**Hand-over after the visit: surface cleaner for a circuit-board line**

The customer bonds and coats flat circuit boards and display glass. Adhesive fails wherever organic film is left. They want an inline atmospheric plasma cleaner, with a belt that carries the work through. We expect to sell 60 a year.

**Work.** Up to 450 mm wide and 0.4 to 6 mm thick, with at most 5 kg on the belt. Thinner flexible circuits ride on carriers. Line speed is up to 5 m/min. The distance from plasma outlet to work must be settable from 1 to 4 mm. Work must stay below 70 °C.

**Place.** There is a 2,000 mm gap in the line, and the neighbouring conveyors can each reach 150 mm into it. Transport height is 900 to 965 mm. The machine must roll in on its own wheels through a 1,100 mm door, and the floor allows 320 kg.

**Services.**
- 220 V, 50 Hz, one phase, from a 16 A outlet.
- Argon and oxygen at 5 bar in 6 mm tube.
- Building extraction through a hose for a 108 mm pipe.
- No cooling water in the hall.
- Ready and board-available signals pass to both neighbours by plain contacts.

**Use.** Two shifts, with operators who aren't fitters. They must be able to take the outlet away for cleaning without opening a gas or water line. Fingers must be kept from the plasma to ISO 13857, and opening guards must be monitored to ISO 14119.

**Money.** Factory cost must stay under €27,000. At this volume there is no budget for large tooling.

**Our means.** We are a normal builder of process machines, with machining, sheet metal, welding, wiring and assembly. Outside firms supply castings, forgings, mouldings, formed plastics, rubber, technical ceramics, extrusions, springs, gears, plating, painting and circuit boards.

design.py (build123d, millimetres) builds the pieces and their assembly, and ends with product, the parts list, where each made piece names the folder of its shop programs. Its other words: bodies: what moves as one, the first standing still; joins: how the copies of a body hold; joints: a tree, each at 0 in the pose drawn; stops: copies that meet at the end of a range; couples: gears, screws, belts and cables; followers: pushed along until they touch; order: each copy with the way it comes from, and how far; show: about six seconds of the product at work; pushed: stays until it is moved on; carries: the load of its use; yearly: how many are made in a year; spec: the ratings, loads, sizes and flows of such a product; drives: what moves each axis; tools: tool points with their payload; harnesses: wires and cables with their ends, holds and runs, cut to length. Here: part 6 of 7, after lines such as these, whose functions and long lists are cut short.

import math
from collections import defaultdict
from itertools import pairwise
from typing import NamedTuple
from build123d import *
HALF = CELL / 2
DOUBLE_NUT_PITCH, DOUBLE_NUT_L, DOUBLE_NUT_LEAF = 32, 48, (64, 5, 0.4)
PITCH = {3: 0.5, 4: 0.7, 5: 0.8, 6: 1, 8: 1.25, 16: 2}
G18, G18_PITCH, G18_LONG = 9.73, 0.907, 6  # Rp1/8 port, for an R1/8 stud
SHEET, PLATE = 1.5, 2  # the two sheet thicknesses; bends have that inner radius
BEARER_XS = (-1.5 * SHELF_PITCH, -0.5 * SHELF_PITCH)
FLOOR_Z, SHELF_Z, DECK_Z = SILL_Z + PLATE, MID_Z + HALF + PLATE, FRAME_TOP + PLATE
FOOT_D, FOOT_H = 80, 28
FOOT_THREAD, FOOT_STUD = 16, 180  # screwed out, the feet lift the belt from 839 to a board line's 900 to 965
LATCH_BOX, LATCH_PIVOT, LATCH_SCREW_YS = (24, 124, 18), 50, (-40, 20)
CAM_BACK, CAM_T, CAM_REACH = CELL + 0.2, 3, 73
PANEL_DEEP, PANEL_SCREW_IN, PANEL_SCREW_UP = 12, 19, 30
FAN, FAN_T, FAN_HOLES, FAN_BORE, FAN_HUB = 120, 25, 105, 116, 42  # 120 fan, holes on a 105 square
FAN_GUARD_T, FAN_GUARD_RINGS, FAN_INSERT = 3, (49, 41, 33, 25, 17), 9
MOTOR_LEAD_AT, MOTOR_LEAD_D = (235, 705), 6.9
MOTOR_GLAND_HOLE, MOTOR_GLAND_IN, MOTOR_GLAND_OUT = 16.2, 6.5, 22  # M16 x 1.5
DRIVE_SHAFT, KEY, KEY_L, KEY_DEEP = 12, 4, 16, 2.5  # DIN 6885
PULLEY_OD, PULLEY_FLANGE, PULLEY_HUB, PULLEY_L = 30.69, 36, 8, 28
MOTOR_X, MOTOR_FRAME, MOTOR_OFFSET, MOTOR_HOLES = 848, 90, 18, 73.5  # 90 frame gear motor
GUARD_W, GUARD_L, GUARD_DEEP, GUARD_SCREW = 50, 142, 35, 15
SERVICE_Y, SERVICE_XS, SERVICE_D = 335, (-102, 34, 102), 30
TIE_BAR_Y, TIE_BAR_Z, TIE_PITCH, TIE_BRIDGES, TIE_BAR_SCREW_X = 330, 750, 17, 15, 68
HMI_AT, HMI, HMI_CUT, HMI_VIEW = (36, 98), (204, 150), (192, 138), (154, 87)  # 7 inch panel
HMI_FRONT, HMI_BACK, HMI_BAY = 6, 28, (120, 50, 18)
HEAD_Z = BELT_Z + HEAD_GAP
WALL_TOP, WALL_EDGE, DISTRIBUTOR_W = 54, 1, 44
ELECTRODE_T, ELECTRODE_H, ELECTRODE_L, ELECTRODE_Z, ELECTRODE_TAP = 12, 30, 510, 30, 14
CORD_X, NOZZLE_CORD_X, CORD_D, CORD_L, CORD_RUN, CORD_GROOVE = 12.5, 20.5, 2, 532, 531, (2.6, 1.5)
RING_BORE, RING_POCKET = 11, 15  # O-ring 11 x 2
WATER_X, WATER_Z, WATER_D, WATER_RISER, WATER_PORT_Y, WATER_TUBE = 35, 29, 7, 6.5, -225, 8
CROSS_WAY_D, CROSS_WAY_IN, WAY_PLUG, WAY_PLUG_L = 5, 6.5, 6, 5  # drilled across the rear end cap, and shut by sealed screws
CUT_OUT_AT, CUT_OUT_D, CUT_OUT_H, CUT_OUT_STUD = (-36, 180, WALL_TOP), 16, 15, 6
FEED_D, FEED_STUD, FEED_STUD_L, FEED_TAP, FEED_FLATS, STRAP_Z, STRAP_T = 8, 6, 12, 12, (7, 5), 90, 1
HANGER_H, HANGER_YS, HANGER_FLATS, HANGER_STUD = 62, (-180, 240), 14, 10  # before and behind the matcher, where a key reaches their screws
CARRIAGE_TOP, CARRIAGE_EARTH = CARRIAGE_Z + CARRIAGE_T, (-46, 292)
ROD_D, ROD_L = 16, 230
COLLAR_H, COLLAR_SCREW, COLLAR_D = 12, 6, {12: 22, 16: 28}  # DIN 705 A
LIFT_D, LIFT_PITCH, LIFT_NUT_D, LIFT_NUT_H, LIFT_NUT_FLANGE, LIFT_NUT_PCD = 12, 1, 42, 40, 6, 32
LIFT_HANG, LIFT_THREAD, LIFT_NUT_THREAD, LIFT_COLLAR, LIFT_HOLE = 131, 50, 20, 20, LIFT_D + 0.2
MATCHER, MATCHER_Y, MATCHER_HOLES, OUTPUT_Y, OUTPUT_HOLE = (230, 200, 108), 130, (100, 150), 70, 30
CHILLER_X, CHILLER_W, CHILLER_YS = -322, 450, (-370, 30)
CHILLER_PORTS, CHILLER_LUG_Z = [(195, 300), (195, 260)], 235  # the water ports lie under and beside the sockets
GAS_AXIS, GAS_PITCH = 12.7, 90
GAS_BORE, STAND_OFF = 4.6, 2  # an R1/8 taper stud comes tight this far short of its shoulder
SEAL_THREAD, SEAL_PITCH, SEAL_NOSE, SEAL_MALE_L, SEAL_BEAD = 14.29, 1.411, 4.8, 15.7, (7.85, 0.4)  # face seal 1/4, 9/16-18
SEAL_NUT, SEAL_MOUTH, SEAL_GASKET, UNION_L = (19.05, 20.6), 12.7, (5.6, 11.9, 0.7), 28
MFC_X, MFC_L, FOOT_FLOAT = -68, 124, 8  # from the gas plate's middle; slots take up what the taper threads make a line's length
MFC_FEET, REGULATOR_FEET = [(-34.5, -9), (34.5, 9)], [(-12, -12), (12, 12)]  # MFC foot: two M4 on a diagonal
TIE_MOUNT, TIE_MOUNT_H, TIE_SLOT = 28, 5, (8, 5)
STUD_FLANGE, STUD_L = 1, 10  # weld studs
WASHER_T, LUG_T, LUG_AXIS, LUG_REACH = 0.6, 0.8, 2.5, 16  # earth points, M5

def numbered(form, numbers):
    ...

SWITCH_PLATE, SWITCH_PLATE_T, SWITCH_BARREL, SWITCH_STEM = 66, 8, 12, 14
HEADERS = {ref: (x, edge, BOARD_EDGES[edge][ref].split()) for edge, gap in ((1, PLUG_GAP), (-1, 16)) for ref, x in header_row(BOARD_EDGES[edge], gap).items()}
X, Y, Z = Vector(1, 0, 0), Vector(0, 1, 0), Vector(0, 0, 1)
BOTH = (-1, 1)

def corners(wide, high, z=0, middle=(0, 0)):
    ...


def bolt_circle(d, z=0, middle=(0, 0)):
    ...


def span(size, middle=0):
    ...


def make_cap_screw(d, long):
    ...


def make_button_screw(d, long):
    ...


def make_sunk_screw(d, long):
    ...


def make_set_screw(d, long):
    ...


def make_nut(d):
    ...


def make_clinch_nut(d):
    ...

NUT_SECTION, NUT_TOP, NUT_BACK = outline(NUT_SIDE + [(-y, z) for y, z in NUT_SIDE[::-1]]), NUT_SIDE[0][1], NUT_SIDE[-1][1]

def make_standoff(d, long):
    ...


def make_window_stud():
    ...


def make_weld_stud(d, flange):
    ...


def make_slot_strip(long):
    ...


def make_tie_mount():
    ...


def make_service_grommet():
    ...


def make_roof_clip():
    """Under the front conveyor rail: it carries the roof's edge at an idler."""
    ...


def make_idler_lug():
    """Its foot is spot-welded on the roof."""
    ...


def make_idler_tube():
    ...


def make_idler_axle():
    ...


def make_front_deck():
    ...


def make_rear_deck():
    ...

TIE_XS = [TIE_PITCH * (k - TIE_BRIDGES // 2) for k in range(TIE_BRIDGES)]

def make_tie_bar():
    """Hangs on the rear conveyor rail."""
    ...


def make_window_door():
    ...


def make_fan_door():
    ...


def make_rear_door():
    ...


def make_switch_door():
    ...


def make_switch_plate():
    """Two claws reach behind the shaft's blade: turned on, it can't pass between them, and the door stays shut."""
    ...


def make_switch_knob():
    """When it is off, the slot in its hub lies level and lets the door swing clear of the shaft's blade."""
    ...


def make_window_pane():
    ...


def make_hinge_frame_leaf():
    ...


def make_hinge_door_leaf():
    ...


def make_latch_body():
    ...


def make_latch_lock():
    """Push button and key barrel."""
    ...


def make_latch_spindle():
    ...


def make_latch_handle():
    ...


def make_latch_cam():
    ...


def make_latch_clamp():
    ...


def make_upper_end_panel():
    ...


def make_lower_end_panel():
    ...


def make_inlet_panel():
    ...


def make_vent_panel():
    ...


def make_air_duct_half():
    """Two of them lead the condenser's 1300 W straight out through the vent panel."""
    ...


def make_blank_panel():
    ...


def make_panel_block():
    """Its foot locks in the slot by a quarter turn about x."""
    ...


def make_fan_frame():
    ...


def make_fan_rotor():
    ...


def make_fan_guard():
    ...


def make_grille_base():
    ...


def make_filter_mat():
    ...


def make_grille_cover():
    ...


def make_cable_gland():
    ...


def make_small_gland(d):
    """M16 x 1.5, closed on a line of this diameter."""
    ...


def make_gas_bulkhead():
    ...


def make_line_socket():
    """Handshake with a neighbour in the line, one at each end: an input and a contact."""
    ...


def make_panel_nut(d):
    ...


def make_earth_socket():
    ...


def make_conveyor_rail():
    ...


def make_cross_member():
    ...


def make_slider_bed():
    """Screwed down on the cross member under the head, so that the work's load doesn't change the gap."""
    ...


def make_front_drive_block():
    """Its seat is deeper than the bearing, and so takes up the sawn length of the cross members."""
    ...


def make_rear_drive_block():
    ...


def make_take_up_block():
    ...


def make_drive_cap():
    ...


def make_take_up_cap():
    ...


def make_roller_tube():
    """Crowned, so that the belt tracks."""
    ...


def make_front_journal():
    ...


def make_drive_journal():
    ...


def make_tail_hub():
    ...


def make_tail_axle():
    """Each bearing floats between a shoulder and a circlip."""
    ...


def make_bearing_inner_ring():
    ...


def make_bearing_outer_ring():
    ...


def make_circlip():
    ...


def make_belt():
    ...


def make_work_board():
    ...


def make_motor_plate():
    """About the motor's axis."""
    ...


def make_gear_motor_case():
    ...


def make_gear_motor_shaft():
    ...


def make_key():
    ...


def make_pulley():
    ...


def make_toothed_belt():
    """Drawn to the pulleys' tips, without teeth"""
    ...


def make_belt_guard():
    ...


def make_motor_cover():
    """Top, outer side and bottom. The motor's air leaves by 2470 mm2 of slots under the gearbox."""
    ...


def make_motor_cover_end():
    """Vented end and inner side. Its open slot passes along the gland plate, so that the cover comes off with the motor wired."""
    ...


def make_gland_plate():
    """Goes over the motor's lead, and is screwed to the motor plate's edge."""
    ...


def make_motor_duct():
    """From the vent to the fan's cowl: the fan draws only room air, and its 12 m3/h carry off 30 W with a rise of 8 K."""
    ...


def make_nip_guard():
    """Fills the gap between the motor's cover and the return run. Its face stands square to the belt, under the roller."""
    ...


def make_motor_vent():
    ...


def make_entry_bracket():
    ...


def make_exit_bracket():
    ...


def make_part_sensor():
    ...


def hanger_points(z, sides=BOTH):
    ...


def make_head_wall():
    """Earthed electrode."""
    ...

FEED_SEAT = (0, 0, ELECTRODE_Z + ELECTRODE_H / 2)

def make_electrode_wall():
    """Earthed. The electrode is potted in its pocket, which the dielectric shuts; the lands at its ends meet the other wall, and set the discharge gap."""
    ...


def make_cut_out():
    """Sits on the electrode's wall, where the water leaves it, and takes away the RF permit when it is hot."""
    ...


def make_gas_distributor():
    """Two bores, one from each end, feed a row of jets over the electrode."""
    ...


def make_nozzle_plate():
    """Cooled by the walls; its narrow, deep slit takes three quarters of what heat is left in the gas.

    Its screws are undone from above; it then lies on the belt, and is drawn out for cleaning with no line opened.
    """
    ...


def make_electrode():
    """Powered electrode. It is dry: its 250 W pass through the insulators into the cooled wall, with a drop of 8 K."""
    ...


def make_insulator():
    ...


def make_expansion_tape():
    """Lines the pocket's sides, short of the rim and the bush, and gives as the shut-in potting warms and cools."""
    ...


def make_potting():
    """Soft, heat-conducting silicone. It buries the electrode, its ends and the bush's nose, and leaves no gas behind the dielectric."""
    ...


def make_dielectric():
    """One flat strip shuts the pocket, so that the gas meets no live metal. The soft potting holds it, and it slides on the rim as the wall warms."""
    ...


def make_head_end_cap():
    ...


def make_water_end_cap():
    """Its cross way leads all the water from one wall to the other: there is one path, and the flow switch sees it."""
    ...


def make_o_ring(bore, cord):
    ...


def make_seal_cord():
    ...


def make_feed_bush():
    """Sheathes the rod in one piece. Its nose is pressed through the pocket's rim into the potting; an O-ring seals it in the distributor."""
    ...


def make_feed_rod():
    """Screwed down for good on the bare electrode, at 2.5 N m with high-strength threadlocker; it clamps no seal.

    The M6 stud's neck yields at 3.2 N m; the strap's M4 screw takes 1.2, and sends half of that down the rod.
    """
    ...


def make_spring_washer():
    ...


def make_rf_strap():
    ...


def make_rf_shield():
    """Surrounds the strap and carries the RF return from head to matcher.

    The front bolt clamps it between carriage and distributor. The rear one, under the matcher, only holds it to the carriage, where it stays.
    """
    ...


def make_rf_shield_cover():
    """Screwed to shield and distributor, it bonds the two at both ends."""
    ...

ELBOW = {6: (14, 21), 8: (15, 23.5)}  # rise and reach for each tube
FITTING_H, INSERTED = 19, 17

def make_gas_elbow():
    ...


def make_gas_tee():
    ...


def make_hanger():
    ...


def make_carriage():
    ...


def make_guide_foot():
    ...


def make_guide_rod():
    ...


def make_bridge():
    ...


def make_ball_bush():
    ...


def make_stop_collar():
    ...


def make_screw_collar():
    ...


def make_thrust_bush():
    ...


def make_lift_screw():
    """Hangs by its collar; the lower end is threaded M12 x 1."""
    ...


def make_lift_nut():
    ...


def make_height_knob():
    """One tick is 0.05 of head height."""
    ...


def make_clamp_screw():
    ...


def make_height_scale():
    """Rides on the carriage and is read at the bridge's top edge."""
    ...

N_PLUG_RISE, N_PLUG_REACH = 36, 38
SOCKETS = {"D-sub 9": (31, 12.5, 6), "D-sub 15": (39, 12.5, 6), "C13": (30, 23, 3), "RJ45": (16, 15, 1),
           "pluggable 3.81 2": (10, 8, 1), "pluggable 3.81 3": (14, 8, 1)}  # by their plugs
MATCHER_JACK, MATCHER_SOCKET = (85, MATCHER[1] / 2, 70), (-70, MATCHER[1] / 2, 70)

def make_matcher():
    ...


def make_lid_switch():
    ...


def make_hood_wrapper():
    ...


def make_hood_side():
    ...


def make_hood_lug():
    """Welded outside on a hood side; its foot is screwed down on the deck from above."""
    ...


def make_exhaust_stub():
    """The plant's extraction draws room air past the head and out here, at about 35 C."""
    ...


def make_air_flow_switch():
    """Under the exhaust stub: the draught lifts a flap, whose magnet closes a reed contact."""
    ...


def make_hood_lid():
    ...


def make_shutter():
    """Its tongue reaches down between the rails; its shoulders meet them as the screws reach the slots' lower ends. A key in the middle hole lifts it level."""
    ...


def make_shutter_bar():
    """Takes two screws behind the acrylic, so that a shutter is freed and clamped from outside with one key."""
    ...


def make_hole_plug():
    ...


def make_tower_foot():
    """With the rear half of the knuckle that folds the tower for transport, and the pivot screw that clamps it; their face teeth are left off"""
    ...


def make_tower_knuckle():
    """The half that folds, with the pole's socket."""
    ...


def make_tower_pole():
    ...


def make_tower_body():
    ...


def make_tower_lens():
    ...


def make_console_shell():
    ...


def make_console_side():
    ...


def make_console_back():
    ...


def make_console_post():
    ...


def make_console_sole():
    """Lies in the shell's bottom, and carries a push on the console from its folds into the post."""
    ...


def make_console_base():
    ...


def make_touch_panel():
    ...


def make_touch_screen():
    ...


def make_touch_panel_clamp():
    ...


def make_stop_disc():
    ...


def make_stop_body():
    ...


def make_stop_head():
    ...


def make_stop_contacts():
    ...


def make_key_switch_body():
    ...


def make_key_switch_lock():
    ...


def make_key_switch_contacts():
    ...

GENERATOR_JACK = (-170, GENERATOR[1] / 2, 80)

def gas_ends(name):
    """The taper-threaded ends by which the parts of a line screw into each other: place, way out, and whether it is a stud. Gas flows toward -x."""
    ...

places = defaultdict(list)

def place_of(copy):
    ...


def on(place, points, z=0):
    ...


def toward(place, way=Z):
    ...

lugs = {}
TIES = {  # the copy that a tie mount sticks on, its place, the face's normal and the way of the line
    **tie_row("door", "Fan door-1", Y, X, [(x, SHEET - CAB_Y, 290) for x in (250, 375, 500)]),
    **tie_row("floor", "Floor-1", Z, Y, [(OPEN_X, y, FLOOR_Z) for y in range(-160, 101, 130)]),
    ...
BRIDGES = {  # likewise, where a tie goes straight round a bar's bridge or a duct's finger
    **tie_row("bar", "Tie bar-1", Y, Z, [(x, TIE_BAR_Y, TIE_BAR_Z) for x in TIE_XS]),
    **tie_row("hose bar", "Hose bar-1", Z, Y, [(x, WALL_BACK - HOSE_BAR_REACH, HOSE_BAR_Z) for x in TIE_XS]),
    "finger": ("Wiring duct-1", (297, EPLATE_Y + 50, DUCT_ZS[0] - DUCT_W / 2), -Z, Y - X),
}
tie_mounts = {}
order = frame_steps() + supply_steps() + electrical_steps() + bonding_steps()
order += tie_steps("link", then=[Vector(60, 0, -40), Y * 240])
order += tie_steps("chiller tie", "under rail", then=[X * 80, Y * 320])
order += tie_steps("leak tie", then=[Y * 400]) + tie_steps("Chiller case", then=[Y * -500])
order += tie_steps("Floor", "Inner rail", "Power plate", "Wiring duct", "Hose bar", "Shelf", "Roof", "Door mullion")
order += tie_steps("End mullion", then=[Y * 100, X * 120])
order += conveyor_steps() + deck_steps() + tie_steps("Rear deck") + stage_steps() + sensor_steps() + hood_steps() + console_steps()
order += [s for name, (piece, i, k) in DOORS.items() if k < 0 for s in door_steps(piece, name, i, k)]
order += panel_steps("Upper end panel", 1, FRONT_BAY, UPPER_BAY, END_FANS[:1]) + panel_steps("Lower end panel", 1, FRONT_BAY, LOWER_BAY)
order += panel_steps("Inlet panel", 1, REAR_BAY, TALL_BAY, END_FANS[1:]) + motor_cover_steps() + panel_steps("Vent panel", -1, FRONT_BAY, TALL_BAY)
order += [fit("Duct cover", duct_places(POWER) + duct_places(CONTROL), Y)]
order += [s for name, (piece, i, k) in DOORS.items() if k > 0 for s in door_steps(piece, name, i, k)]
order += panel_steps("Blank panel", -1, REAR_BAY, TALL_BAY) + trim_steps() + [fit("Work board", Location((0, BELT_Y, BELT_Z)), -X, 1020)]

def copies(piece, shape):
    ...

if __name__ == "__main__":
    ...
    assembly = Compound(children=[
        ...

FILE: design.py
        *copies("Roof clip", make_roof_clip()),  # Roof clip
        *copies("Idler lug", make_idler_lug()),  # Idler lug
        *copies("Idler axle", make_idler_axle()),  # Idler axle
        *copies("Idler tube", make_idler_tube()),  # Idler tube
        *copies("Sunk screw M5x20", make_sunk_screw(5, 20)),  # Sunk screw M5x20
        *copies("Tie mount", make_tie_mount()),  # Tie mount
        *copies("Roller tube", make_roller_tube()),  # Roller tube
        *copies("Front journal", make_front_journal()),  # Front journal
        *copies("Bearing inner ring", make_bearing_inner_ring()),  # Bearing inner ring
        *copies("Bearing outer ring", make_bearing_outer_ring()),  # Bearing outer ring
        *copies("Drive journal", make_drive_journal()),  # Drive journal
        *copies("Tail axle", make_tail_axle()),  # Tail axle
        *copies("Tail hub", make_tail_hub()),  # Tail hub
        *copies("Circlip", make_circlip()),  # Circlip
        *copies("Conveyor rail", make_conveyor_rail()),  # Conveyor rail
        *copies("Cross member", make_cross_member()),  # Cross member
        *copies("Button screw M8x60", make_button_screw(8, 60)),  # Button screw M8x60
        *copies("Slider bed", make_slider_bed()),  # Slider bed
        *copies("Sunk screw M3x12", make_sunk_screw(3, 12)),  # Sunk screw M3x12
        *copies("Take-up block", make_take_up_block()),  # Take-up block
        *copies("Rear drive block", make_rear_drive_block()),  # Rear drive block
        *copies("Belt", make_belt()),  # Belt
        *copies("Front drive block", make_front_drive_block()),  # Front drive block
        *copies("Cap screw M6x40", make_cap_screw(6, 40)),  # Cap screw M6x40
        *copies("Take-up cap", make_take_up_cap()),  # Take-up cap
        *copies("Sunk screw M4x12", make_sunk_screw(4, 12)),  # Sunk screw M4x12
        *copies("Drive cap", make_drive_cap()),  # Drive cap
        *copies("Motor plate", make_motor_plate()),  # Motor plate
        *copies("Button screw M6x20", make_button_screw(6, 20)),  # Button screw M6x20
        *copies("Gear motor case", make_gear_motor_case()),  # Gear motor case
        *copies("Gear motor shaft", make_gear_motor_shaft()),  # Gear motor shaft
        *copies("Key", make_key()),  # Key
        *copies("Pulley", make_pulley()),  # Pulley
        *copies("Set screw M4x6", make_set_screw(4, 6)),  # Set screw M4x6
        *copies("Toothed belt", make_toothed_belt()),  # Toothed belt
        *copies("Standoff M4x35", make_standoff(4, GUARD_DEEP)),  # Standoff M4x35
        *copies("Belt guard", make_belt_guard()),  # Belt guard
        *copies("Motor cover", make_motor_cover()),  # Motor cover
        *copies("Motor cover end", make_motor_cover_end()),  # Motor cover end
        *copies("Motor vent", make_motor_vent()),  # Motor vent
        *copies("Motor duct", make_motor_duct()),  # Motor duct
        *copies("Nip guard", make_nip_guard()),  # Nip guard
        *copies("Gland plate", make_gland_plate()),  # Gland plate
        *copies("Motor gland", make_small_gland(MOTOR_LEAD_D)),  # Motor gland
        *copies("Hose gland", make_small_gland(WATER_TUBE)),  # Hose gland
        *copies("Gland nut", make_panel_nut(16)),  # Gland nut
        *copies("Slot strip 1676", make_slot_strip(1676)),  # Slot strip 1676
        *copies("Slot strip 688", make_slot_strip(688)),  # Slot strip 688
        *copies("Front deck", make_front_deck()),  # Front deck
        *copies("Rear deck", make_rear_deck()),  # Rear deck
        *copies("Service grommet", make_service_grommet()),  # Service grommet
        *copies("Tie bar", make_tie_bar()),  # Tie bar
        *copies("Guide foot", make_guide_foot()),  # Guide foot
        *copies("Guide rod", make_guide_rod()),  # Guide rod
        *copies("Cap screw M6x20", make_cap_screw(6, 20)),  # Cap screw M6x20
        *copies("Stop collar", make_stop_collar()),  # Stop collar
        *copies("Set screw M6x6", make_set_screw(6, 6)),  # Set screw M6x6
        *copies("Carriage", make_carriage()),  # Carriage
        *copies("Ball bush", make_ball_bush()),  # Ball bush
        *copies("Cap screw M4x12", make_cap_screw(4, 12)),  # Cap screw M4x12
        *copies("RF shield", make_rf_shield()),  # RF shield
        *copies("Cap screw M4x16", make_cap_screw(4, 16)),  # Cap screw M4x16
        *copies("Lift nut", make_lift_nut()),  # Lift nut
        *copies("Height scale", make_height_scale()),  # Height scale
        *copies("Electrode", make_electrode()),  # Electrode
        *copies("Dielectric", make_dielectric()),  # Dielectric
        *copies("Potting", make_potting()),  # Potting
        *copies("Expansion tape", make_expansion_tape()),  # Expansion tape
        *copies("Way plug", make_set_screw(WAY_PLUG, WAY_PLUG_L)),  # Way plug
        *copies("Insulator", make_insulator()),  # Insulator
        *copies("Head wall", make_head_wall()),  # Head wall
        *copies("Electrode wall", make_electrode_wall()),  # Electrode wall
        *copies("Seal cord", make_seal_cord()),  # Seal cord
        *copies("Nozzle plate", make_nozzle_plate()),  # Nozzle plate
        *copies("Cap screw M4x50", make_cap_screw(4, 50)),  # Cap screw M4x50
        *copies("Gas distributor", make_gas_distributor()),  # Gas distributor
        *copies("Cap screw M4x25", make_cap_screw(4, 25)),  # Cap screw M4x25
        *copies("Cap screw M4x55", make_cap_screw(4, 55)),  # Cap screw M4x55
        *copies("Feed bush", make_feed_bush()),  # Feed bush
        *copies("Feed rod", make_feed_rod()),  # Feed rod
        *copies("Head end cap", make_head_end_cap()),  # Head end cap
        *copies("Water end cap", make_water_end_cap()),  # Water end cap
        *copies("O-ring", make_o_ring(RING_BORE, CORD_D)),  # O-ring
        *copies("Cap screw M5x20", make_cap_screw(5, 20)),  # Cap screw M5x20
        *copies("Gas elbow", make_gas_elbow()),  # Gas elbow
        *copies("Gas tee", make_gas_tee()),  # Gas tee
        *copies("Hanger", make_hanger()),  # Hanger
        *copies("Cut-out", make_cut_out()),  # Cut-out
        *copies("RF strap", make_rf_strap()),  # RF strap
        *copies("Spring washer", make_spring_washer()),  # Spring washer
        *copies("Nut M5", make_nut(5)),  # Nut M5
        *copies("Nut M3", make_nut(3)),  # Nut M3
        *copies("Cap screw M6x16", make_cap_screw(6, 16)),  # Cap screw M6x16
        *copies("Matcher", make_matcher()),  # Matcher
        *copies("RF shield cover", make_rf_shield_cover()),  # RF shield cover
        *copies("Lift screw", make_lift_screw()),  # Lift screw
        *copies("Screw collar", make_screw_collar()),  # Screw collar
        *copies("Height knob", make_height_knob()),  # Height knob
        *copies("Bridge", make_bridge()),  # Bridge
        *copies("Thrust bush", make_thrust_bush()),  # Thrust bush
        *copies("Clamp screw", make_clamp_screw()),  # Clamp screw
        *copies("Lid switch", make_lid_switch()),  # Lid switch
        *copies("Button screw M4x10", make_button_screw(4, 10)),  # Button screw M4x10
        *copies("Entry bracket", make_entry_bracket()),  # Entry bracket
        *copies("Part sensor", make_part_sensor()),  # Part sensor
        *copies("Cap screw M3x16", make_cap_screw(3, 16)),  # Cap screw M3x16
        *copies("Exit bracket", make_exit_bracket()),  # Exit bracket
        *copies("Hood wrapper", make_hood_wrapper()),  # Hood wrapper
        *copies("Clinch nut M4", make_clinch_nut(4)),  # Clinch nut M4
        *copies("Hood side", make_hood_side()),  # Hood side
        *copies("Hood lug", make_hood_lug()),  # Hood lug
        *copies("Exhaust stub", make_exhaust_stub()),  # Exhaust stub
        *copies("Weld stud", make_weld_stud(4, 9)),  # Weld stud
        *copies("Air flow switch", make_air_flow_switch()),  # Air flow switch
        *copies("Hole plug", make_hole_plug()),  # Hole plug
        *copies("Shutter", make_shutter()),  # Shutter
        *copies("Shutter bar", make_shutter_bar()),  # Shutter bar
        *copies("Button screw M4x12", make_button_screw(4, 12)),  # Button screw M4x12
        *copies("Nut M4", make_nut(4)),  # Nut M4
        *copies("Tower foot", make_tower_foot()),  # Tower foot
        *copies("Tower knuckle", make_tower_knuckle()),  # Tower knuckle
        *copies("Tower pole", make_tower_pole()),  # Tower pole
        *copies("Tower body", make_tower_body()),  # Tower body
        *copies("Tower green lens", make_tower_lens()),  # Tower green lens
        *copies("Tower amber lens", make_tower_lens()),  # Tower amber lens
        *copies("Tower red lens", make_tower_lens()),  # Tower red lens
        *copies("Button screw M4x16", make_button_screw(4, 16)),  # Button screw M4x16
        *copies("Hood lid", make_hood_lid()),  # Hood lid
        *copies("Console shell", make_console_shell()),  # Console shell
        *copies("Console side", make_console_side()),  # Console side
        *copies("Console post", make_console_post()),  # Console post
        *copies("Console base", make_console_base()),  # Console base
        *copies("Console sole", make_console_sole()),  # Console sole
        *copies("Touch panel", make_touch_panel()),  # Touch panel
        *copies("Touch screen", make_touch_screen()),  # Touch screen

        *copies("Touch panel clamp", make_touch_panel_clamp()),  # Touch panel clamp
        *copies("Stop disc", make_stop_disc()),  # Stop disc
        *copies("Stop body", make_stop_body()),  # Stop body
        *copies("Stop head", make_stop_head()),  # Stop head
        *copies("Key switch body", make_key_switch_body()),  # Key switch body
        *copies("Key switch lock", make_key_switch_lock()),  # Key switch lock
        *copies("Panel nut M22", make_panel_nut(22)),  # Panel nut M22
        *copies("Stop contacts", make_stop_contacts()),  # Stop contacts
        *copies("Key switch contacts", make_key_switch_contacts()),  # Key switch contacts
        *copies("Button screw M6x16", make_button_screw(6, 16)),  # Button screw M6x16
        *copies("Clinch nut M6", make_clinch_nut(6)),  # Clinch nut M6
        *copies("Console back", make_console_back()),  # Console back
        *copies("Window door", make_window_door()),  # Window door
        *copies("Window stud", make_window_stud()),  # Window stud
        *copies("Window pane", make_window_pane()),  # Window pane
        *copies("Latch body", make_latch_body()),  # Latch body
        *copies("Latch lock", make_latch_lock()),  # Latch lock
        *copies("Latch spindle", make_latch_spindle()),  # Latch spindle
        *copies("Latch handle", make_latch_handle()),  # Latch handle
        *copies("Latch clamp", make_latch_clamp()),  # Latch clamp
        *copies("Hinge frame leaf", make_hinge_frame_leaf()),  # Hinge frame leaf
        *copies("Hinge door leaf", make_hinge_door_leaf()),  # Hinge door leaf
        *copies("Sunk screw M5x16", make_sunk_screw(5, 16)),  # Sunk screw M5x16
        *copies("Latch cam", make_latch_cam()),  # Latch cam
        *copies("Fan door", make_fan_door()),  # Fan door
        *copies("Grille base", make_grille_base()),  # Grille base
        *copies("Fan frame", make_fan_frame()),  # Fan frame
        *copies("Fan rotor", make_fan_rotor()),  # Fan rotor
        *copies("Fan guard", make_fan_guard()),  # Fan guard
        *copies("Filter mat", make_filter_mat()),  # Filter mat
        *copies("Grille cover", make_grille_cover()),  # Grille cover
        *copies("Rear door", make_rear_door()),  # Rear door
        *copies("Switch door", make_switch_door()),  # Switch door
        *copies("Switch plate", make_switch_plate()),  # Switch plate
        *copies("Switch knob", make_switch_knob()),  # Switch knob
        *copies("Panel block", make_panel_block()),  # Panel block
        *copies("Upper end panel", make_upper_end_panel()),  # Upper end panel
        *copies("Lower end panel", make_lower_end_panel()),  # Lower end panel
        *copies("Inlet panel", make_inlet_panel()),  # Inlet panel
        *copies("Cable gland", make_cable_gland()),  # Cable gland
        *copies("Panel nut M20", make_panel_nut(20)),  # Panel nut M20
        *copies("Line socket", make_line_socket()),  # Line socket
        *copies("Panel nut M16", make_panel_nut(16)),  # Panel nut M16
        *copies("Gas bulkhead", make_gas_bulkhead()),  # Gas bulkhead
        *copies("Panel nut M14", make_panel_nut(14)),  # Panel nut M14
        *copies("Vent panel", make_vent_panel()),  # Vent panel
        *copies("Air duct half", make_air_duct_half()),  # Air duct half
        *copies("Blank panel", make_blank_panel()),  # Blank panel
        *copies("Slot strip 1200", make_slot_strip(1200)),  # Slot strip 1200
        *copies("Slot strip 690", make_slot_strip(690)),  # Slot strip 690
        *copies("Slot strip 123", make_slot_strip(123)),  # Slot strip 123
        *copies("Slot strip 416", make_slot_strip(416)),  # Slot strip 416
        *copies("Slot strip 700", make_slot_strip(700)),  # Slot strip 700
        *copies("Slot strip 612", make_slot_strip(612)),  # Slot strip 612
        *copies("Slot strip 770", make_slot_strip(770)),  # Slot strip 770
        *copies("Slot strip 490", make_slot_strip(490)),  # Slot strip 490
        *copies("Slot strip 399", make_slot_strip(399)),  # Slot strip 399
        *copies("Slot strip 349", make_slot_strip(349)),  # Slot strip 349
        *copies("Earth socket", make_earth_socket()),  # Earth socket
        *copies("Work board", make_work_board()),  # Work board
    ])


# ---------------------------------------------------------------- product

PAINT, SILVER, RED, BLUE = "#dcdcda paint", "#d0d2d4 anodised aluminium", "#c0141e anodised aluminium", "#10184e plastic"
SHEET_STEEL, GALVANISED, PROFILE, ALUMINIUM, STEEL = "steel DC01", "galvanised steel DX51D", "aluminium 6063-T6", "aluminium 6061-T6", "mild steel S235"
STAINLESS, FREE_STAINLESS, CLEAN_STAINLESS, ACETAL = "stainless steel 304", "stainless steel 303", "stainless steel 316L", "acetal (POM)"
SHAFT_STEEL, SHAFTING, BRONZE, BRASS, ALUMINA, PTFE = "steel C45", "hardened shaft steel", "bronze CuSn12", "brass C360", "ceramic Al2O3", "PTFE"
SILICONE = "silicone"  # filled with alumina, 1 W/mK


def made(material, finish, *names, **words):
    return {name: {"folder": name.lower().replace(" ", "_").replace("-", "_"), "material": material, "finish": finish, **words} for name in names}


def bought(sold_as, *parts):
    """Each part of the unit: name, material, finish, grams, and further words."""
    return {name: {"bought": sold_as, "material": material, "finish": finish, "grams": grams, **dict(*words)}
            for name, material, finish, grams, *words in parts}


def thread(male, d, pitch, points, way, long):
    return [{"male": male, "d": d, "pitch": pitch, "from": Vector(p), "to": Vector(p) + way * long} for p in points]


def tapped(d, points, way, long):
    return thread(False, d, PITCH[d], points, way, long)


def threads(*lists):
    return {"threads": sum(lists, [])}


def gas_threads(name, feet=()):
    ends = [thread(stud, G18, G18_PITCH, [end - out * STAND_OFF * stud], out, STAND_OFF + G18_LONG if stud else -G18_LONG - 2) for end, out, stud in gas_ends(name)]
    return threads(*ends, tapped(4, feet, Z, 7))


def panel_thread(d, pitch, long):
    return threads(thread(True, d, pitch, [ORIGIN], -Z, long))


def jack_thread(point):
    return thread(True, 15.88, 1.058, [Vector(point) + Y * 18], -Y, 12)


ORIGIN, SPRINGY = (0, 0, 0), {"flexible": True}
G18_STUD = threads(thread(True, G18, G18_PITCH, [ORIGIN], -Z, G18_LONG))
MFC_THREADS = threads(tapped(4, MFC_FEET, Z, 7),
                      *[thread(True, SEAL_THREAD, SEAL_PITCH, [(i * (MFC_L / 2 - SEAL_NOSE), 0, GAS_AXIS)], -i * X, SEAL_MALE_L - SEAL_NOSE) for i in BOTH])
STANDARDS = {"Cap screw": ("ISO4762", "blackened steel"), "Button screw": ("ISO7380", "stainless"), "Sunk screw": ("ISO10642", "stainless"),
             "Set screw": ("ISO4026", "blackened steel"), "Nut": ("ISO4032", "stainless"), "Clinch nut": ("CLINCH", "zinc steel")}
PANEL_PITCH = {14: 1, 16: 1, 20: 1.5, 22: 1.5}
GEAR = ("PA6-GF30 V0", "light grey plastic")

pieces = {
    **made(PROFILE, SILVER, "Corner post", "Long rail", "End rail", "Door mullion", "End mullion", "Middle rail", "Inner rail", "Bearer",
           "Conveyor rail", "Cross member"),
    **made(SHEET_STEEL, PAINT, "Front deck", "Rear deck", "Window door", "Fan door", "Rear door", "Switch door", "Upper end panel", "Lower end panel",
           "Inlet panel", "Vent panel", "Air duct half", "Blank panel", "Floor", "Shelf", "Roof", "Belt guard", "Motor cover", "Motor cover end",
           "Nip guard", "Idler lug", "Hood wrapper", "Hood side", "Hood lug", "Console shell", "Console side", "Console back"),
    **made(STEEL, PAINT, "Exhaust stub", "Drain spigot", "Motor duct", "Console sole", "Console post", "Console base"),
    **made(STEEL, "zinc steel", "Foot plate", "Roller tube", "Tail hub", "Shutter bar", "Earth plate", "Roof clip", "Gland plate",
           "Deck slot bar", "Console slot bar", "Shelf slot bar", "Plate slot bar", "Bed slot bar", "Foot slot bar", "Motor slot bar"),
    **made(SHAFT_STEEL, "zinc steel", "Front journal", "Drive journal", "Tail axle"),
    **made(GALVANISED, "zinc steel", "Chiller bracket", "Tie bar", "Hose bar", "Gas plate", "Power plate", "Control plate"),
    **made(STAINLESS, "stainless", "Slider bed", "Entry bracket", "Exit bracket", "Height scale"),
    **made(ALUMINIUM, RED, "Front drive block", "Rear drive block", "Take-up block"),
    **made(ACETAL, "black plastic", "Drive cap", "Take-up cap", "Nip strip"),
    **made(ALUMINIUM, SILVER, "Motor plate", "Gas distributor", "Nozzle plate", "Head end cap", "Water end cap", "Carriage", "Guide foot", "Bridge",
           "Height knob"),
    **made(ALUMINIUM, SILVER, "Head wall", threads=tapped(6, hanger_points(WALL_TOP, [1]), -Z, 12)),
    **made(ALUMINIUM, SILVER, "Electrode wall", threads=tapped(6, hanger_points(WALL_TOP, [-1]), -Z, 12)),
    **made(ALUMINIUM, "aluminium", "RF shield"),
    **made("aluminium 5052-H32", "aluminium", "RF shield cover"),
    **made(ALUMINIUM, "aluminium", "Electrode", threads=tapped(FEED_STUD, [FEED_SEAT], -Z, ELECTRODE_TAP)),
    **made(SILICONE, "grey rubber", "Potting"),
    **made(CLEAN_STAINLESS, "stainless", "Mixing block"),
    **made(ALUMINA, "white ceramic", "Dielectric", "Insulator"),
    **made(PTFE, "white plastic", "Feed bush"),
    **made(BRASS, "silver", "Feed rod", threads=thread(True, FEED_STUD, PITCH[FEED_STUD], [FEED_SEAT], -Z, FEED_STUD_L)),
    **made("copper", "silver", "RF strap"),
    **made(FREE_STAINLESS, "stainless", "Hanger", threads=thread(True, 6, PITCH[6], [ORIGIN], -Z, HANGER_STUD)),
    **made(FREE_STAINLESS, "stainless", "Lift screw", threads=thread(True, LIFT_D, LIFT_PITCH, [(0, 0, -LIFT_HANG)], Z, LIFT_THREAD)),
    **made(BRONZE, "bronze", "Lift nut", threads=thread(False, LIFT_D, LIFT_PITCH, [(0, 0, LIFT_NUT_H)], -Z, LIFT_NUT_THREAD)),
    **made(SHAFTING, "chrome", "Guide rod"),
    **made("acrylic", "clear", "Window pane"),
    **made("acrylic", BLUE, "Hood lid", "Shutter"),
    **made("HDPE", "black plastic", "Drip tray"),
    **made("PVC", "grey plastic", "Drain pipe"),
    **made("FR4", "green plastic", "Interface board"),
    **bought("anchor connector for profile, slot 8, 20 x 16, with earthing teeth", ("Anchor", "zinc", "zinc steel", 22)),
    **bought("corner bracket for profile 40, die-cast, 36 x 36 x 28", ("Corner bracket", "aluminium A380", "aluminium", 38)),
    **bought("slide-in double nut 48 long with leaf spring and earthing teeth, for slot 8, 2 x M5 at 32, steel",
             ("Double slot nut", "mild steel", "zinc steel", 32, threads(tapped(5, [(x, 0, NUT_TOP) for x in span(DOUBLE_NUT_PITCH)], -Z, NUT_TOP - NUT_BACK)))),
    **bought("panel mounting clip for profile, slot 8, quarter turn, M5",
             ("Panel block", "PA6-GF30", "black plastic", 12, threads(tapped(5, [(PANEL_SCREW_IN, 0, HALF - SHEET)], -Z, 14)))),
    **bought("levelling foot M16 x 180, steel base 80, 1000 kg",
             ("Levelling foot", "mild steel", "zinc steel", 560, threads(thread(True, FOOT_THREAD, PITCH[FOOT_THREAD], [(0, 0, FOOT_H)], Z, FOOT_STUD)))),
    **bought("low swivel castor, top plate 60 x 60, 50 x 20 nylon, 120 kg", ("Castor plate", "mild steel", "zinc steel", 130),
             ("Castor fork", "mild steel", "zinc steel", 110), ("Castor wheel", "PA6", "black plastic", 45)),
    **bought("hinge for profile 40, die-cast, 54 x 54", ("Hinge frame leaf", "zinc", "black paint", 62), ("Hinge door leaf", "zinc", "black paint", 55)),
    **bought("swing-handle cabinet latch with lock, 140 x 34",
             ("Latch body", "zinc", "black paint", 160, threads(tapped(4, [(0, y, -LATCH_BOX[2]) for y in LATCH_SCREW_YS], Z, 10))),
             ("Latch lock", "zinc", "chrome", 4.5), ("Latch spindle", "zinc", "black paint", 45, threads(tapped(5, [(0, 0, 0.2 - CAM_BACK - CAM_T)], Z, 12))),
             ("Latch handle", "zinc", "black paint", 50), ("Latch clamp", "mild steel", "zinc steel", 70), ("Latch cam", "mild steel", "zinc steel", 33)),
    **bought("door interlock switch, coded magnetic, ISO 14119 type 4, 2 reed contacts, 24 V", ("Door switch", "PA6", "dark grey plastic", 45)),
    **bought("lid interlock switch, coded magnetic, ISO 14119 type 4, 2 reed contacts, sealed, M8 socket, 24 V", ("Lid switch", "PA6", "dark grey plastic", 30)),
    **bought("coded magnet for a guard interlock, 20 x 10, with spacer for steel", ("Coded magnet", "PA6", "dark grey plastic", 8)),
    **bought("axial fan 120 x 120 x 25 with brushless motor, soft start, 24 V 4 W, 135 m3/h, M4 brass inserts in both flanges",
             ("Fan frame", "PBT-GF30", "black plastic", 102,
              threads(tapped(4, corners(FAN_HOLES, FAN_HOLES), Z, FAN_INSERT), tapped(4, corners(FAN_HOLES, FAN_HOLES, FAN_T), -Z, FAN_INSERT))),
             ("Fan rotor", "PBT-GF30", "black plastic", 70)),
    **bought("finger guard 120 x 120 x 3", ("Fan guard", "PA6", "black plastic", 22)),
    **bought("air flow switch on a 120 guard, reed contact 24 V 0.5 A, closes at 2.5 m/s, spring terminals", ("Air flow switch", "PVC", "black plastic", 30)),
    **bought("bimetal disc thermostat, 60 C, opens when hot, 10 A, M4 stud, two 4.8 tabs",
             ("Cut-out", "phenolic", "black plastic", 7, panel_thread(4, PITCH[4], CUT_OUT_STUD))),
    **bought("filter grille for 120 fan, snap-on cover", ("Grille base", "ABS", "black plastic", 22), ("Filter mat", "foam", "#1c1c1c foam", 3),
             ("Grille cover", "ABS", "black plastic", 18)),
    **bought("cable gland M20 x 1.5, cable 7 to 13 mm, nylon, IP68", ("Cable gland", "PA6", "light grey plastic", 13, panel_thread(20, 1.5, 9))),
    **bought("push-in bulkhead union M14 x 1, 6 mm tube, 10 bar, degreased", ("Gas bulkhead", "brass", "nickel", 26, panel_thread(14, 1, 17))),
    **bought("circular panel socket 16 mm, 4 pins", ("Line socket", "zinc", "nickel", 12, panel_thread(16, 1, 12))),
    **bought("wrist strap earthing socket 4 mm, M5 stud", ("Earth socket", "brass", "dark grey plastic", 14, panel_thread(5, PITCH[5], 10))),
    **bought("rubber grommet for a 30 mm hole, 30 x 24, 2 mm panel", ("Service grommet", "rubber", "black rubber", 4, SPRINGY)),
    **bought("cable gland M16 x 1.5, cable 4.5 to 10 mm, nylon, IP68", ("Motor gland", "PA6", "light grey plastic", 8, panel_thread(16, 1.5, MOTOR_GLAND_IN))),
    **bought("cable gland M16 x 1.5, cable 5 to 10 mm, nylon, IP68, with sealing washer",
             ("Hose gland", "PA6", "light grey plastic", 8, panel_thread(16, 1.5, MOTOR_GLAND_IN))),
    **bought("lock nut M16 x 1.5 for a cable gland", ("Gland nut", "brass", "nickel", 6, threads(thread(False, 16, 1.5, [ORIGIN], Z, 5)))),
    **bought("self-adhesive cable tie mount 28 x 28", ("Tie mount", "PA6", "white plastic", 1.6)),
    **bought("self-adhesive sealing tape, closed-cell EPDM foam, 6 x 1.5, 1356 long", ("Roof seal", "foam", "black foam", 2)),
    **bought("snap-in hole plug 20", ("Hole plug", "PA6", "black plastic", 1, SPRINGY)),
    **bought("snap-in vent plug 70", ("Motor vent", "PA6", "black plastic", 7, SPRINGY)),
    # 0.14% shorter than it sits, for 460 N in each run; with its pin drawn it is changed in place. The joint isn't drawn
    **bought("conveyor belt with a flush spiral joint and pin, antistatic polyurethane, 550 x 3612 x 2",
             ("Belt", "rubber PU", "#27505a rubber", 4600, SPRINGY)),
    **bought("light conveyor roller 16 x 500, stainless tube on ball bearings, axle 5",
             ("Idler tube", STAINLESS, "stainless", 195), ("Idler axle", STAINLESS, "stainless", 83)),
    **bought("gear motor, 90 frame, 3 x 220 V 40 W, gearbox 1:36, 37 rpm, 7 N m",
             ("Gear motor case", "aluminium A380", "dark grey paint", 4100,
              threads(tapped(6, [(x, 0, z) for x, z, _ in corners(MOTOR_HOLES, MOTOR_HOLES)], -Y, 14))), ("Gear motor shaft", "steel C45", "steel", 51)),
    **bought("parallel key DIN6885 A 4 x 4 x 16, steel C45", ("Key", "steel C45", "steel", 2)),
    **bought("timing pulley HTD 5M, 20 teeth, 15 mm belt, bore 12, keyway",
             ("Pulley", "aluminium 6061", "aluminium", 38, threads(tapped(4, [(-DRIVE_SHAFT / 2, 0, PULLEY_HUB / 2)], -X, 6)))),
    **bought("timing belt HTD 5M, 15 wide, endless, 280 long, 56 teeth", ("Toothed belt", "rubber", "black rubber", 15, SPRINGY)),
    "Bearing inner ring": {"bought": "BEARING 6002"}, "Bearing outer ring": {"bought": "BEARING 6002"},
    "Window stud": {"bought": "STUD M4x10"}, "O-ring": {"bought": "ORING 11x2", "material": "rubber FKM", "finish": "black rubber"},
    "Spring washer": {"bought": "DIN137 M4"},
    **bought("screw plug M6 x 5 with hexagon socket, stainless, precoated with thread sealant",
             ("Way plug", "stainless steel 316", "stainless", 0.8, panel_thread(WAY_PLUG, PITCH[WAY_PLUG], WAY_PLUG_L))),
    **bought("shaft circlip DIN 471 15 x 1, groove 14.3 x 1.1", ("Circlip", "spring steel", "blackened spring steel", 0.7, SPRINGY)),
    **bought("self-adhesive tape, soft closed-cell silicone sponge, 15 x 1, 1085 long", ("Expansion tape", "foam", "white foam", 4)),
    **bought("sealing cord 2 mm, FKM, 532 long", ("Seal cord", "rubber FKM", "black rubber", 3)),
    **bought("photoelectric sensor 10.8 x 31 x 20, laser triangulation, taught on the belt, finds a step of 0.3, PNP 24 V",
             ("Part sensor", "ABS", "dark grey plastic", 13)),
    **bought("push-in elbow R1/8, 8 mm tube, swivelling, acetal, 10 bar", ("Water elbow", ACETAL, "grey plastic", 7, G18_STUD)),
    **bought("quick coupling R1/8 with elbow plug for 8 mm tube, valved on both sides, acetal, 8 bar",
             ("Water coupling", ACETAL, "white plastic", 16, G18_STUD)),
    **bought("optical leak sensor 36 x 24 x 12, weighted, PNP 24 V, off when wet", ("Leak sensor", "PP", "dark grey plastic", 30)),
    **bought("push-in elbow R1/8, 6 mm tube, swivelling, 10 bar", ("Gas elbow", "brass", "nickel", 16, G18_STUD)),
    **bought("push-in tee R1/8, 6 mm tube, swivelling, 10 bar", ("Gas tee", "brass", "nickel", 22, G18_STUD)),
    **bought("push-in pneumatic fitting R1/8, 6 mm tube, straight, 10 bar", ("Gas fitting", "brass", "nickel", 14, G18_STUD)),
    **bought("stainless linear ball bush 16 x 28 x 70, double length, square flange, 1230 N",  # against the ozone under the hood
             ("Ball bush", "stainless steel 440C", "ground steel", 190)),
    **bought("shaft collar DIN 705 A 16 x 28 x 12",
             ("Stop collar", "mild steel", "zinc steel", 38, threads(tapped(COLLAR_SCREW, [(ROD_D / 2, 0, COLLAR_H / 2)], X, 6)))),
    **bought("shaft collar DIN 705 A 12 x 22 x 12",
             ("Screw collar", "mild steel", "zinc steel", 24, threads(tapped(COLLAR_SCREW, [(LIFT_D / 2, 0, COLLAR_H / 2)], X, 5)))),
    **bought("flanged sintered bush 12 x 18 x 8, flange 24 x 3", ("Thrust bush", "sintered bronze", "bronze", 11)),
    **bought("knurled thumb screw M6 x 30, with collar and hexagon socket, head 24 x 15",
             ("Clamp screw", "stainless steel 303", "stainless", 32, panel_thread(6, PITCH[6], 30))),
    **bought("automatic RF matcher with vacuum capacitors, 13.56 MHz, rated 600 W, motors 24 V",
             ("Matcher", "aluminium", "aluminium", 4500,
              threads(tapped(5, corners(*MATCHER_HOLES), Z, 10), jack_thread(MATCHER_JACK),
                      thread(True, 5, PITCH[5], [(0, OUTPUT_Y - MATCHER_Y, HEAD_Z + STRAP_Z + STRAP_T - CARRIAGE_TOP)], -Z, 8)))),
    **bought("RF generator 13.56 MHz, 0 to 600 W out, air-cooled, 220 V 1100 W",
             ("RF generator", "steel", "light grey paint", 14000, threads(jack_thread(GENERATOR_JACK)))),
    **bought("type N plug, angled, 50 ohm, for RG393 cable", ("N plug", "brass", "nickel", 70, threads(thread(False, 15.88, 1.058, [(0, 0, 8)], Z, 10)))),
    # Filled with water and 20% glycol with an inhibitor for aluminium.
    **bought("recirculating water chiller with pump, strainer, flow switch and a stop input, filled at the front, 400 m3/h of air out at the left, "
             "800 W cooling, 220 V 700 W",
             ("Chiller case", "steel", "#c4c4c4 paint", 33000, threads(thread(False, G18, G18_PITCH, [(x, CHILLER_YS[1], z) for x, z in CHILLER_PORTS], -Y, 12),
                                                                      tapped(5, [(x - CHILLER_X, CHILLER_YS[1], CHILLER_LUG_Z) for x in BEARER_XS], -Y, 12))),
             ("Chiller front", "ABS", "#38383a plastic", 600), ("Chiller keypad", "PC", "#8fb0c4 plastic", 100),
             ("Chiller castor", "PA6", "black plastic", 150)),
    **bought("inline gas filter R1/8, 5 micron", ("Gas filter", "stainless steel 316", "stainless", 90, gas_threads("Gas filter"))),
    **bought("gas regulator R1/8 with gauge, 0 to 4 bar, degreased", ("Gas regulator", "brass", "nickel", 320, gas_threads("Gas regulator", REGULATOR_FEET))),
    **bought("inline pressure switch R1/8, 0 to 6 bar, 24 V", ("Pressure switch", "stainless steel 316", "grey plastic", 140, gas_threads("Pressure switch"))),
    **bought("solenoid valve 2/2, R1/8, closed at rest, 24 V 4 W", ("Gas valve", "stainless steel 316", "dark grey plastic", 190, gas_threads("Gas valve"))),
    **bought("mass flow controller, argon 50 slm, face seal 1/4 male ends, 24 V",
             ("Argon flow controller", "stainless steel 316", "stainless", 740, MFC_THREADS)),
    **bought("mass flow controller, oxygen 50 sccm, face seal 1/4 male ends, 24 V",
             ("Oxygen flow controller", "stainless steel 316", "stainless", 740, MFC_THREADS)),
    **bought("check valve R1/8, FKM seat", ("Check valve", "stainless steel 316", "stainless", 55, gas_threads("Check valve"))),
    **bought("face seal 1/4 female swivel connector to R1/8, 316L, degreased",
             ("Union gland", CLEAN_STAINLESS, "stainless", 19, threads(thread(True, G18, G18_PITCH, [(0, 0, UNION_L - STAND_OFF)], Z, STAND_OFF + G18_LONG))),
             ("Union nut", CLEAN_STAINLESS, "stainless", 27, threads(thread(False, SEAL_THREAD, SEAL_PITCH, [(0, 0, -SEAL_MOUTH)], Z, SEAL_MOUTH)))),
    **bought("face seal 1/4 gasket 11.9 x 5.6 x 0.7, 316L", ("Union gasket", CLEAN_STAINLESS, "stainless", 0.5)),
    **bought("slotted wiring duct 40 x 60 with cover, 420 long", ("Wiring duct", "PVC", "grey plastic", 120), ("Riser duct", "PVC", "grey plastic", 112),
             ("Duct cover", "PVC", "grey plastic", 40)),
    **bought("top-hat rail 35 x 7.5, 380 long", ("Device rail", "mild steel", "zinc steel", 140)),
    **bought("top-hat rail 35 x 7.5, 160 long", ("Terminal rail", "mild steel", "zinc steel", 59)),
    **bought("set of 3 rail terminals 4 mm2 32 A: live, neutral and earth", ("Mains terminals", *GEAR, 38)),
    **bought("set of 4 earth terminals 4 mm2, bonded to the rail", ("Earth terminals", GEAR[0], "#9cb41e plastic", 70)),
    **bought("set of 12 rail terminals 2.5 mm2, bridged for 24 V, with electronic fuse 3 A, current-limiting", ("Fused terminals", *GEAR, 105)),
    **bought("set of 12 rail terminals 2.5 mm2, bridged for 24 V, with electronic fuse 1 A, current-limiting", ("Fan terminals", *GEAR, 105)),
    **bought("snap-on end stop for a 35 rail", ("End stop", *GEAR, 6)),
    **bought("earthing weld stud M5 x 10, flange 12, steel 4.8, copper plated",
             ("Earth stud", STEEL, "copper plated steel", 2.2, threads(thread(True, 5, PITCH[5], [(0, 0, STUD_FLANGE)], Z, STUD_L - STUD_FLANGE)))),
    **bought("weld stud M4 x 10, flange 9, steel 4.8, copper plated",
             ("Weld stud", STEEL, "copper plated steel", 1.4, threads(thread(True, 4, PITCH[4], [(0, 0, STUD_FLANGE)], Z, STUD_L - STUD_FLANGE)))),
    **bought("toothed lock washer DIN 6798 A 5.3", ("Toothed washer", "spring steel", "zinc steel", 0.2)),
    **bought("crimp ring lug M5 for 1.5 to 2.5 mm2, tinned", ("Ring lug", "copper", "tin", 1.2)),
    **bought("rotary isolator switch 2-pole 32 A 400 V, with extension shaft", ("Isolator", *GEAR, 130), ("Isolator shaft", "mild steel", "zinc steel", 85)),
    **bought("door-coupling handle for a rotary isolator, locks the door when on, red and yellow, 22 mm hole, 2 detents",
             ("Switch plate", "PA6", "#f0d820 plastic", 38, panel_thread(22, 1.5, SWITCH_BARREL)), ("Switch knob", "PA6", "red plastic", 38)),
    **bought("residual current circuit breaker 2-pole C16 30 mA 230 V", ("Main breaker", *GEAR, 200)),
    **bought("circuit breaker 2-pole C10 230 V", ("Branch breaker", *GEAR, 136)),
    **bought("contactor 25 A, 4 poles and a mirror contact, coil 24 V DC", ("Contactor", *GEAR, 254)),
    **bought("power supply 24 V 4.2 A 100 W for a 35 rail, screw terminals", ("Power supply", *GEAR, 270)),
    **bought("PLC safety relay, 2 in, 3 out, 22.5 wide, 24 V", ("Safety relay", "PC V0", "yellow plastic", 200)),
    **bought("PLC CPU, 14 in, 10 out, 110 wide, 24 V", ("PLC", *GEAR, 415)),
    **bought("PLC analogue module, 4 in, 2 out, 45 wide, 24 V", ("Analogue module", *GEAR, 180)),
    **bought("mains filter 250 V 16 A", ("Mains filter", "mild steel", "zinc steel", 380)),
    **bought("frequency inverter 0.2 kW, 230 V, 1.5 A, with safe torque off and a running output", ("Inverter", "PC-ABS V0", "dark grey plastic", 700)),
    **bought("light tower 50 mm, 3 segments, folding foot, LED 24 V 3 W", ("Tower foot", "PC", "black plastic", 88), ("Tower knuckle", "PC", "black plastic", 32),
             ("Tower pole", "aluminium", "aluminium", 25), ("Tower body", "PC", "black plastic", 150),
             ("Tower green lens", "PC", "#14b450 plastic", 24), ("Tower amber lens", "PC", "#f59414 plastic", 24),
             ("Tower red lens", "PC", "#e01420 plastic", 24)),
    **bought("touch panel 7 inch, cut-out 192 x 138, 24 V 6 W",
             ("Touch panel", "PC-ABS V0", "black plastic", 560, threads(tapped(4, corners(HMI_CUT[0] - 24, 80, -HMI_BACK), Z, 9))),
             ("Touch screen", "glass", "#d8deee plastic", 53), ("Touch panel clamp", "mild steel", "zinc steel", 55)),
    **bought("emergency stop button 22 mm, 40 mm head, twist release, 2 NC", ("Stop body", "PA6", "#f0d820 plastic", 14, panel_thread(22, 1.5, 13)),
             ("Stop head", "PA6", "red plastic", 14), ("Stop contacts", "PA6", "grey plastic", 28)),
    **bought("yellow backing disc 72 for a 22 mm button", ("Stop disc", "PC", "#f0d820 plastic", 4)),
    **bought("panel key switch 22 mm, 2 positions, maintained, 1 NO", ("Key switch body", "PA6", "black plastic", 12, panel_thread(22, 1.5, 11)),
             ("Key switch lock", "zinc", "chrome", 24), ("Key switch contacts", "PA6", "grey plastic", 20)),
    **bought("bare laminate panel 200 x 400 x 1.6", ("Work board", "FR4", "#1e7a3c plastic", 240, {"prop": True})),
}
for piece in places:  # fasteners and strips carry their size in their name
    kind, _, size = piece.rpartition(" ")
    if kind in STANDARDS:
        pieces[piece] = {"bought": f"{STANDARDS[kind][0]} {size}",
                         "finish": "blackened steel" if piece in ("Button screw M8x60", "Sunk screw M4x12") else STANDARDS[kind][1]}
    elif kind == "Slot nut":
        pieces |= bought(f"slide-in nut 19 long with ball and earthing teeth, for slot 8, {size}, steel",
                         (piece, "mild steel", "zinc steel", 11, threads(tapped(int(size[1:]), [(0, 0, NUT_TOP)], -Z, NUT_TOP - NUT_BACK))))
    elif kind == "Panel nut":
        d = int(size[1:])
        pieces |= bought(f"panel nut {size} x {PANEL_PITCH[d]}", (piece, "brass", "nickel", 7, threads(thread(False, d, PANEL_PITCH[d], [ORIGIN], Z, 5))))
    elif kind == "Standoff":
        d, long = map(int, size[1:].split("x"))
        pieces |= bought(f"hexagon standoff {size}, male and female",
                         (piece, "brass", "nickel", long * d / 14,
                          threads(thread(True, d, PITCH[d], [ORIGIN], -Z, 2 * d), tapped(d, [(0, 0, long)], -Z, 2 * d + 1))))
    elif kind == "Slot strip":
        pieces |= bought(f"cover strip for slot 8, {size} long", (piece, "PVC", "white plastic", round(0.025 * int(size)), SPRINGY))




def outlet(copy, point, way):
    """Where a line leaves a copy; point and way are in the piece's coordinates."""
    return {"at": on(place_of(copy), [point])[0], "out": toward(place_of(copy), way)}


def end(copy, by, point, way, row=None, **words):
    return {"on": copy, "by": by, **outlet(copy, point, way), **({} if row is None else {"row": toward(place_of(copy), row)}), **words}


def clamps(copy, pins, way, by="ferrule"):
    """Wires that end side by side on a copy, each at its own pin."""
    return end(copy, by, sum(map(Vector, pins.values()), Vector()) / len(pins), way, pins=dict(zip(pins, on(place_of(copy), pins.values()))))


def socket(copy, point=Z * (FITTING_H - INSERTED), way=Z):
    return end(copy, "fitting", point, way)


def elbow(copy, tube, way=X, deep=INSERTED, foot=0):
    rise, reach = ELBOW[tube]
    return socket(copy, Z * (foot + rise) + way * (reach - deep), way)


def n_plug(copy, plug, **words):
    return {"on": copy, "drawn": plug, "by": "mould", **outlet(plug, (N_PLUG_REACH, 0, N_PLUG_RISE), X), **words}


def panel_plug(copy, plug, point, way=Y, row=X, **words):
    return end(copy, plug, Vector(point) + way * SOCKETS[plug][2], way, row, **words)


def hood_plug(out, mate, **words):
    """One half of the inline pair under the deck that lets the hood come off."""
    return {"by": "Micro-Fit 2x4", "at": (TIE_XS[0] + 2, TIE_BAR_Y + 3, TIE_BAR_Z + 50), "out": out, "row": Y, "mates": mate, **words}


def line_socket(n):
    return clamps(f"Line socket-{n}", dict(zip("1234", bolt_circle(7, -12))), -Z, "solder")


def lug(name):
    stud, copy = lugs[name]
    return {"on": stud, "drawn": copy, "by": "ring M5", **outlet(copy, (LUG_REACH, 0, LUG_AXIS), X)}


def fork(point, along):
    return {"at": point, "along": along}


def ties(runs, d):
    anchors = {name: (tie_mounts[name], Vector(point) + out * TIE_MOUNT_H, out, along) for name, (_, point, out, along) in TIES.items()} | BRIDGES
    return {name: {"tie": copy, "at": Vector(point) + out * d / 2, "along": along}
            for name, (copy, point, out, along) in anchors.items() if any(name in run for run in runs)}


def tied(row):
    """Along a straight row of ties, with a little slack between them."""
    names = [name for name in TIES if name.removeprefix(row + " ").isdigit()]
    return [names[0], *[stop for a, b in pairwise(names) for stop in (round(math.dist(TIES[a][1], TIES[b][1])) + 1, b)]]


def line(name, kind, d, after, start, finish, *way, glands=None, **words):
    """A single hose or cable; way is its free lengths, its ties and glands, and the points that it is led along."""
    return {"name": name, "after": after, "ends": {"a": start, "b": finish}, "holds": ties([way], d) | (glands or {}), "runs": [["a", *way, "b"]],
            "cables": [{"kind": kind, "d": d, "from": "a", "to": "b", **words}]}


def gland_holds(piece, along):
    return {f"{piece}-{n}": {"by": f"{piece}-{n}", **fork(on(place, [ORIGIN], (MOTOR_GLAND_OUT - MOTOR_GLAND_IN) / 2)[0], along)}
            for n, place in enumerate(places[piece], 1)}


def riser(bridge, free, x):
    """From a bridge of the tie bar up through a grommet of the rear deck."""
    return f"bar {bridge}", free, (x, SERVICE_Y, DECK_Z)


MAIN, BRANCH, CONTROL_WIRE = "2.5 mm2", "1.5 mm2", "0.75 mm2"
CABLE_D = {"2x0.25": 4.2, "3x0.25": 4.3, "4x0.25": 4.8, "5x0.25": 5.2, "6x0.25": 5.6, "2x0.5": 5, "4x0.5": 5.7, "6x0.5": 6.7,
           "4x0.25 screened": 5.3, "5x0.25 screened": 5.7, "10x0.25 screened": 7.3, "3x1 mains": 6.3, "3x2.5 rubber mains": 10.5}
COLOURS = {"L": "brown", "N": "blue", "PE": "green-yellow", "+24V": "red", "0V": "black"}  # by how a net's name begins; signals are violet
CORE_COLOURS = "white brown green yellow grey pink blue red black violet".split()  # DIN 47100


def wires(nets, start, finish, size=CONTROL_WIRE, amps=0.1):
    """Wires side by side; start and finish are a unit and its pins, as in Q1: 1 3. Two wires on one terminal share a twin ferrule."""
    pins = [[f"{unit}.{pin}" for pin in names.split()] for unit, names in (side.split(":") for side in (start, finish))]
    return [[net, a, b, f"{size} {COLOURS.get(net.split('>')[0].split('_')[0], 'violet')}", 0 if net == "PE" else amps]
            for net, a, b in zip(nets.split(), *pins, strict=True)]


def board_wires(ref, first, finish, amps=0.1):
    """From a plug of the interface board, from this pin on."""
    pins = range(first, first + len(finish.split(":")[1].split()))
    return wires(" ".join(HEADERS[ref][2][pin - 1] for pin in pins), f"{ref}: {numbered('{}', pins)}", finish, amps=amps)
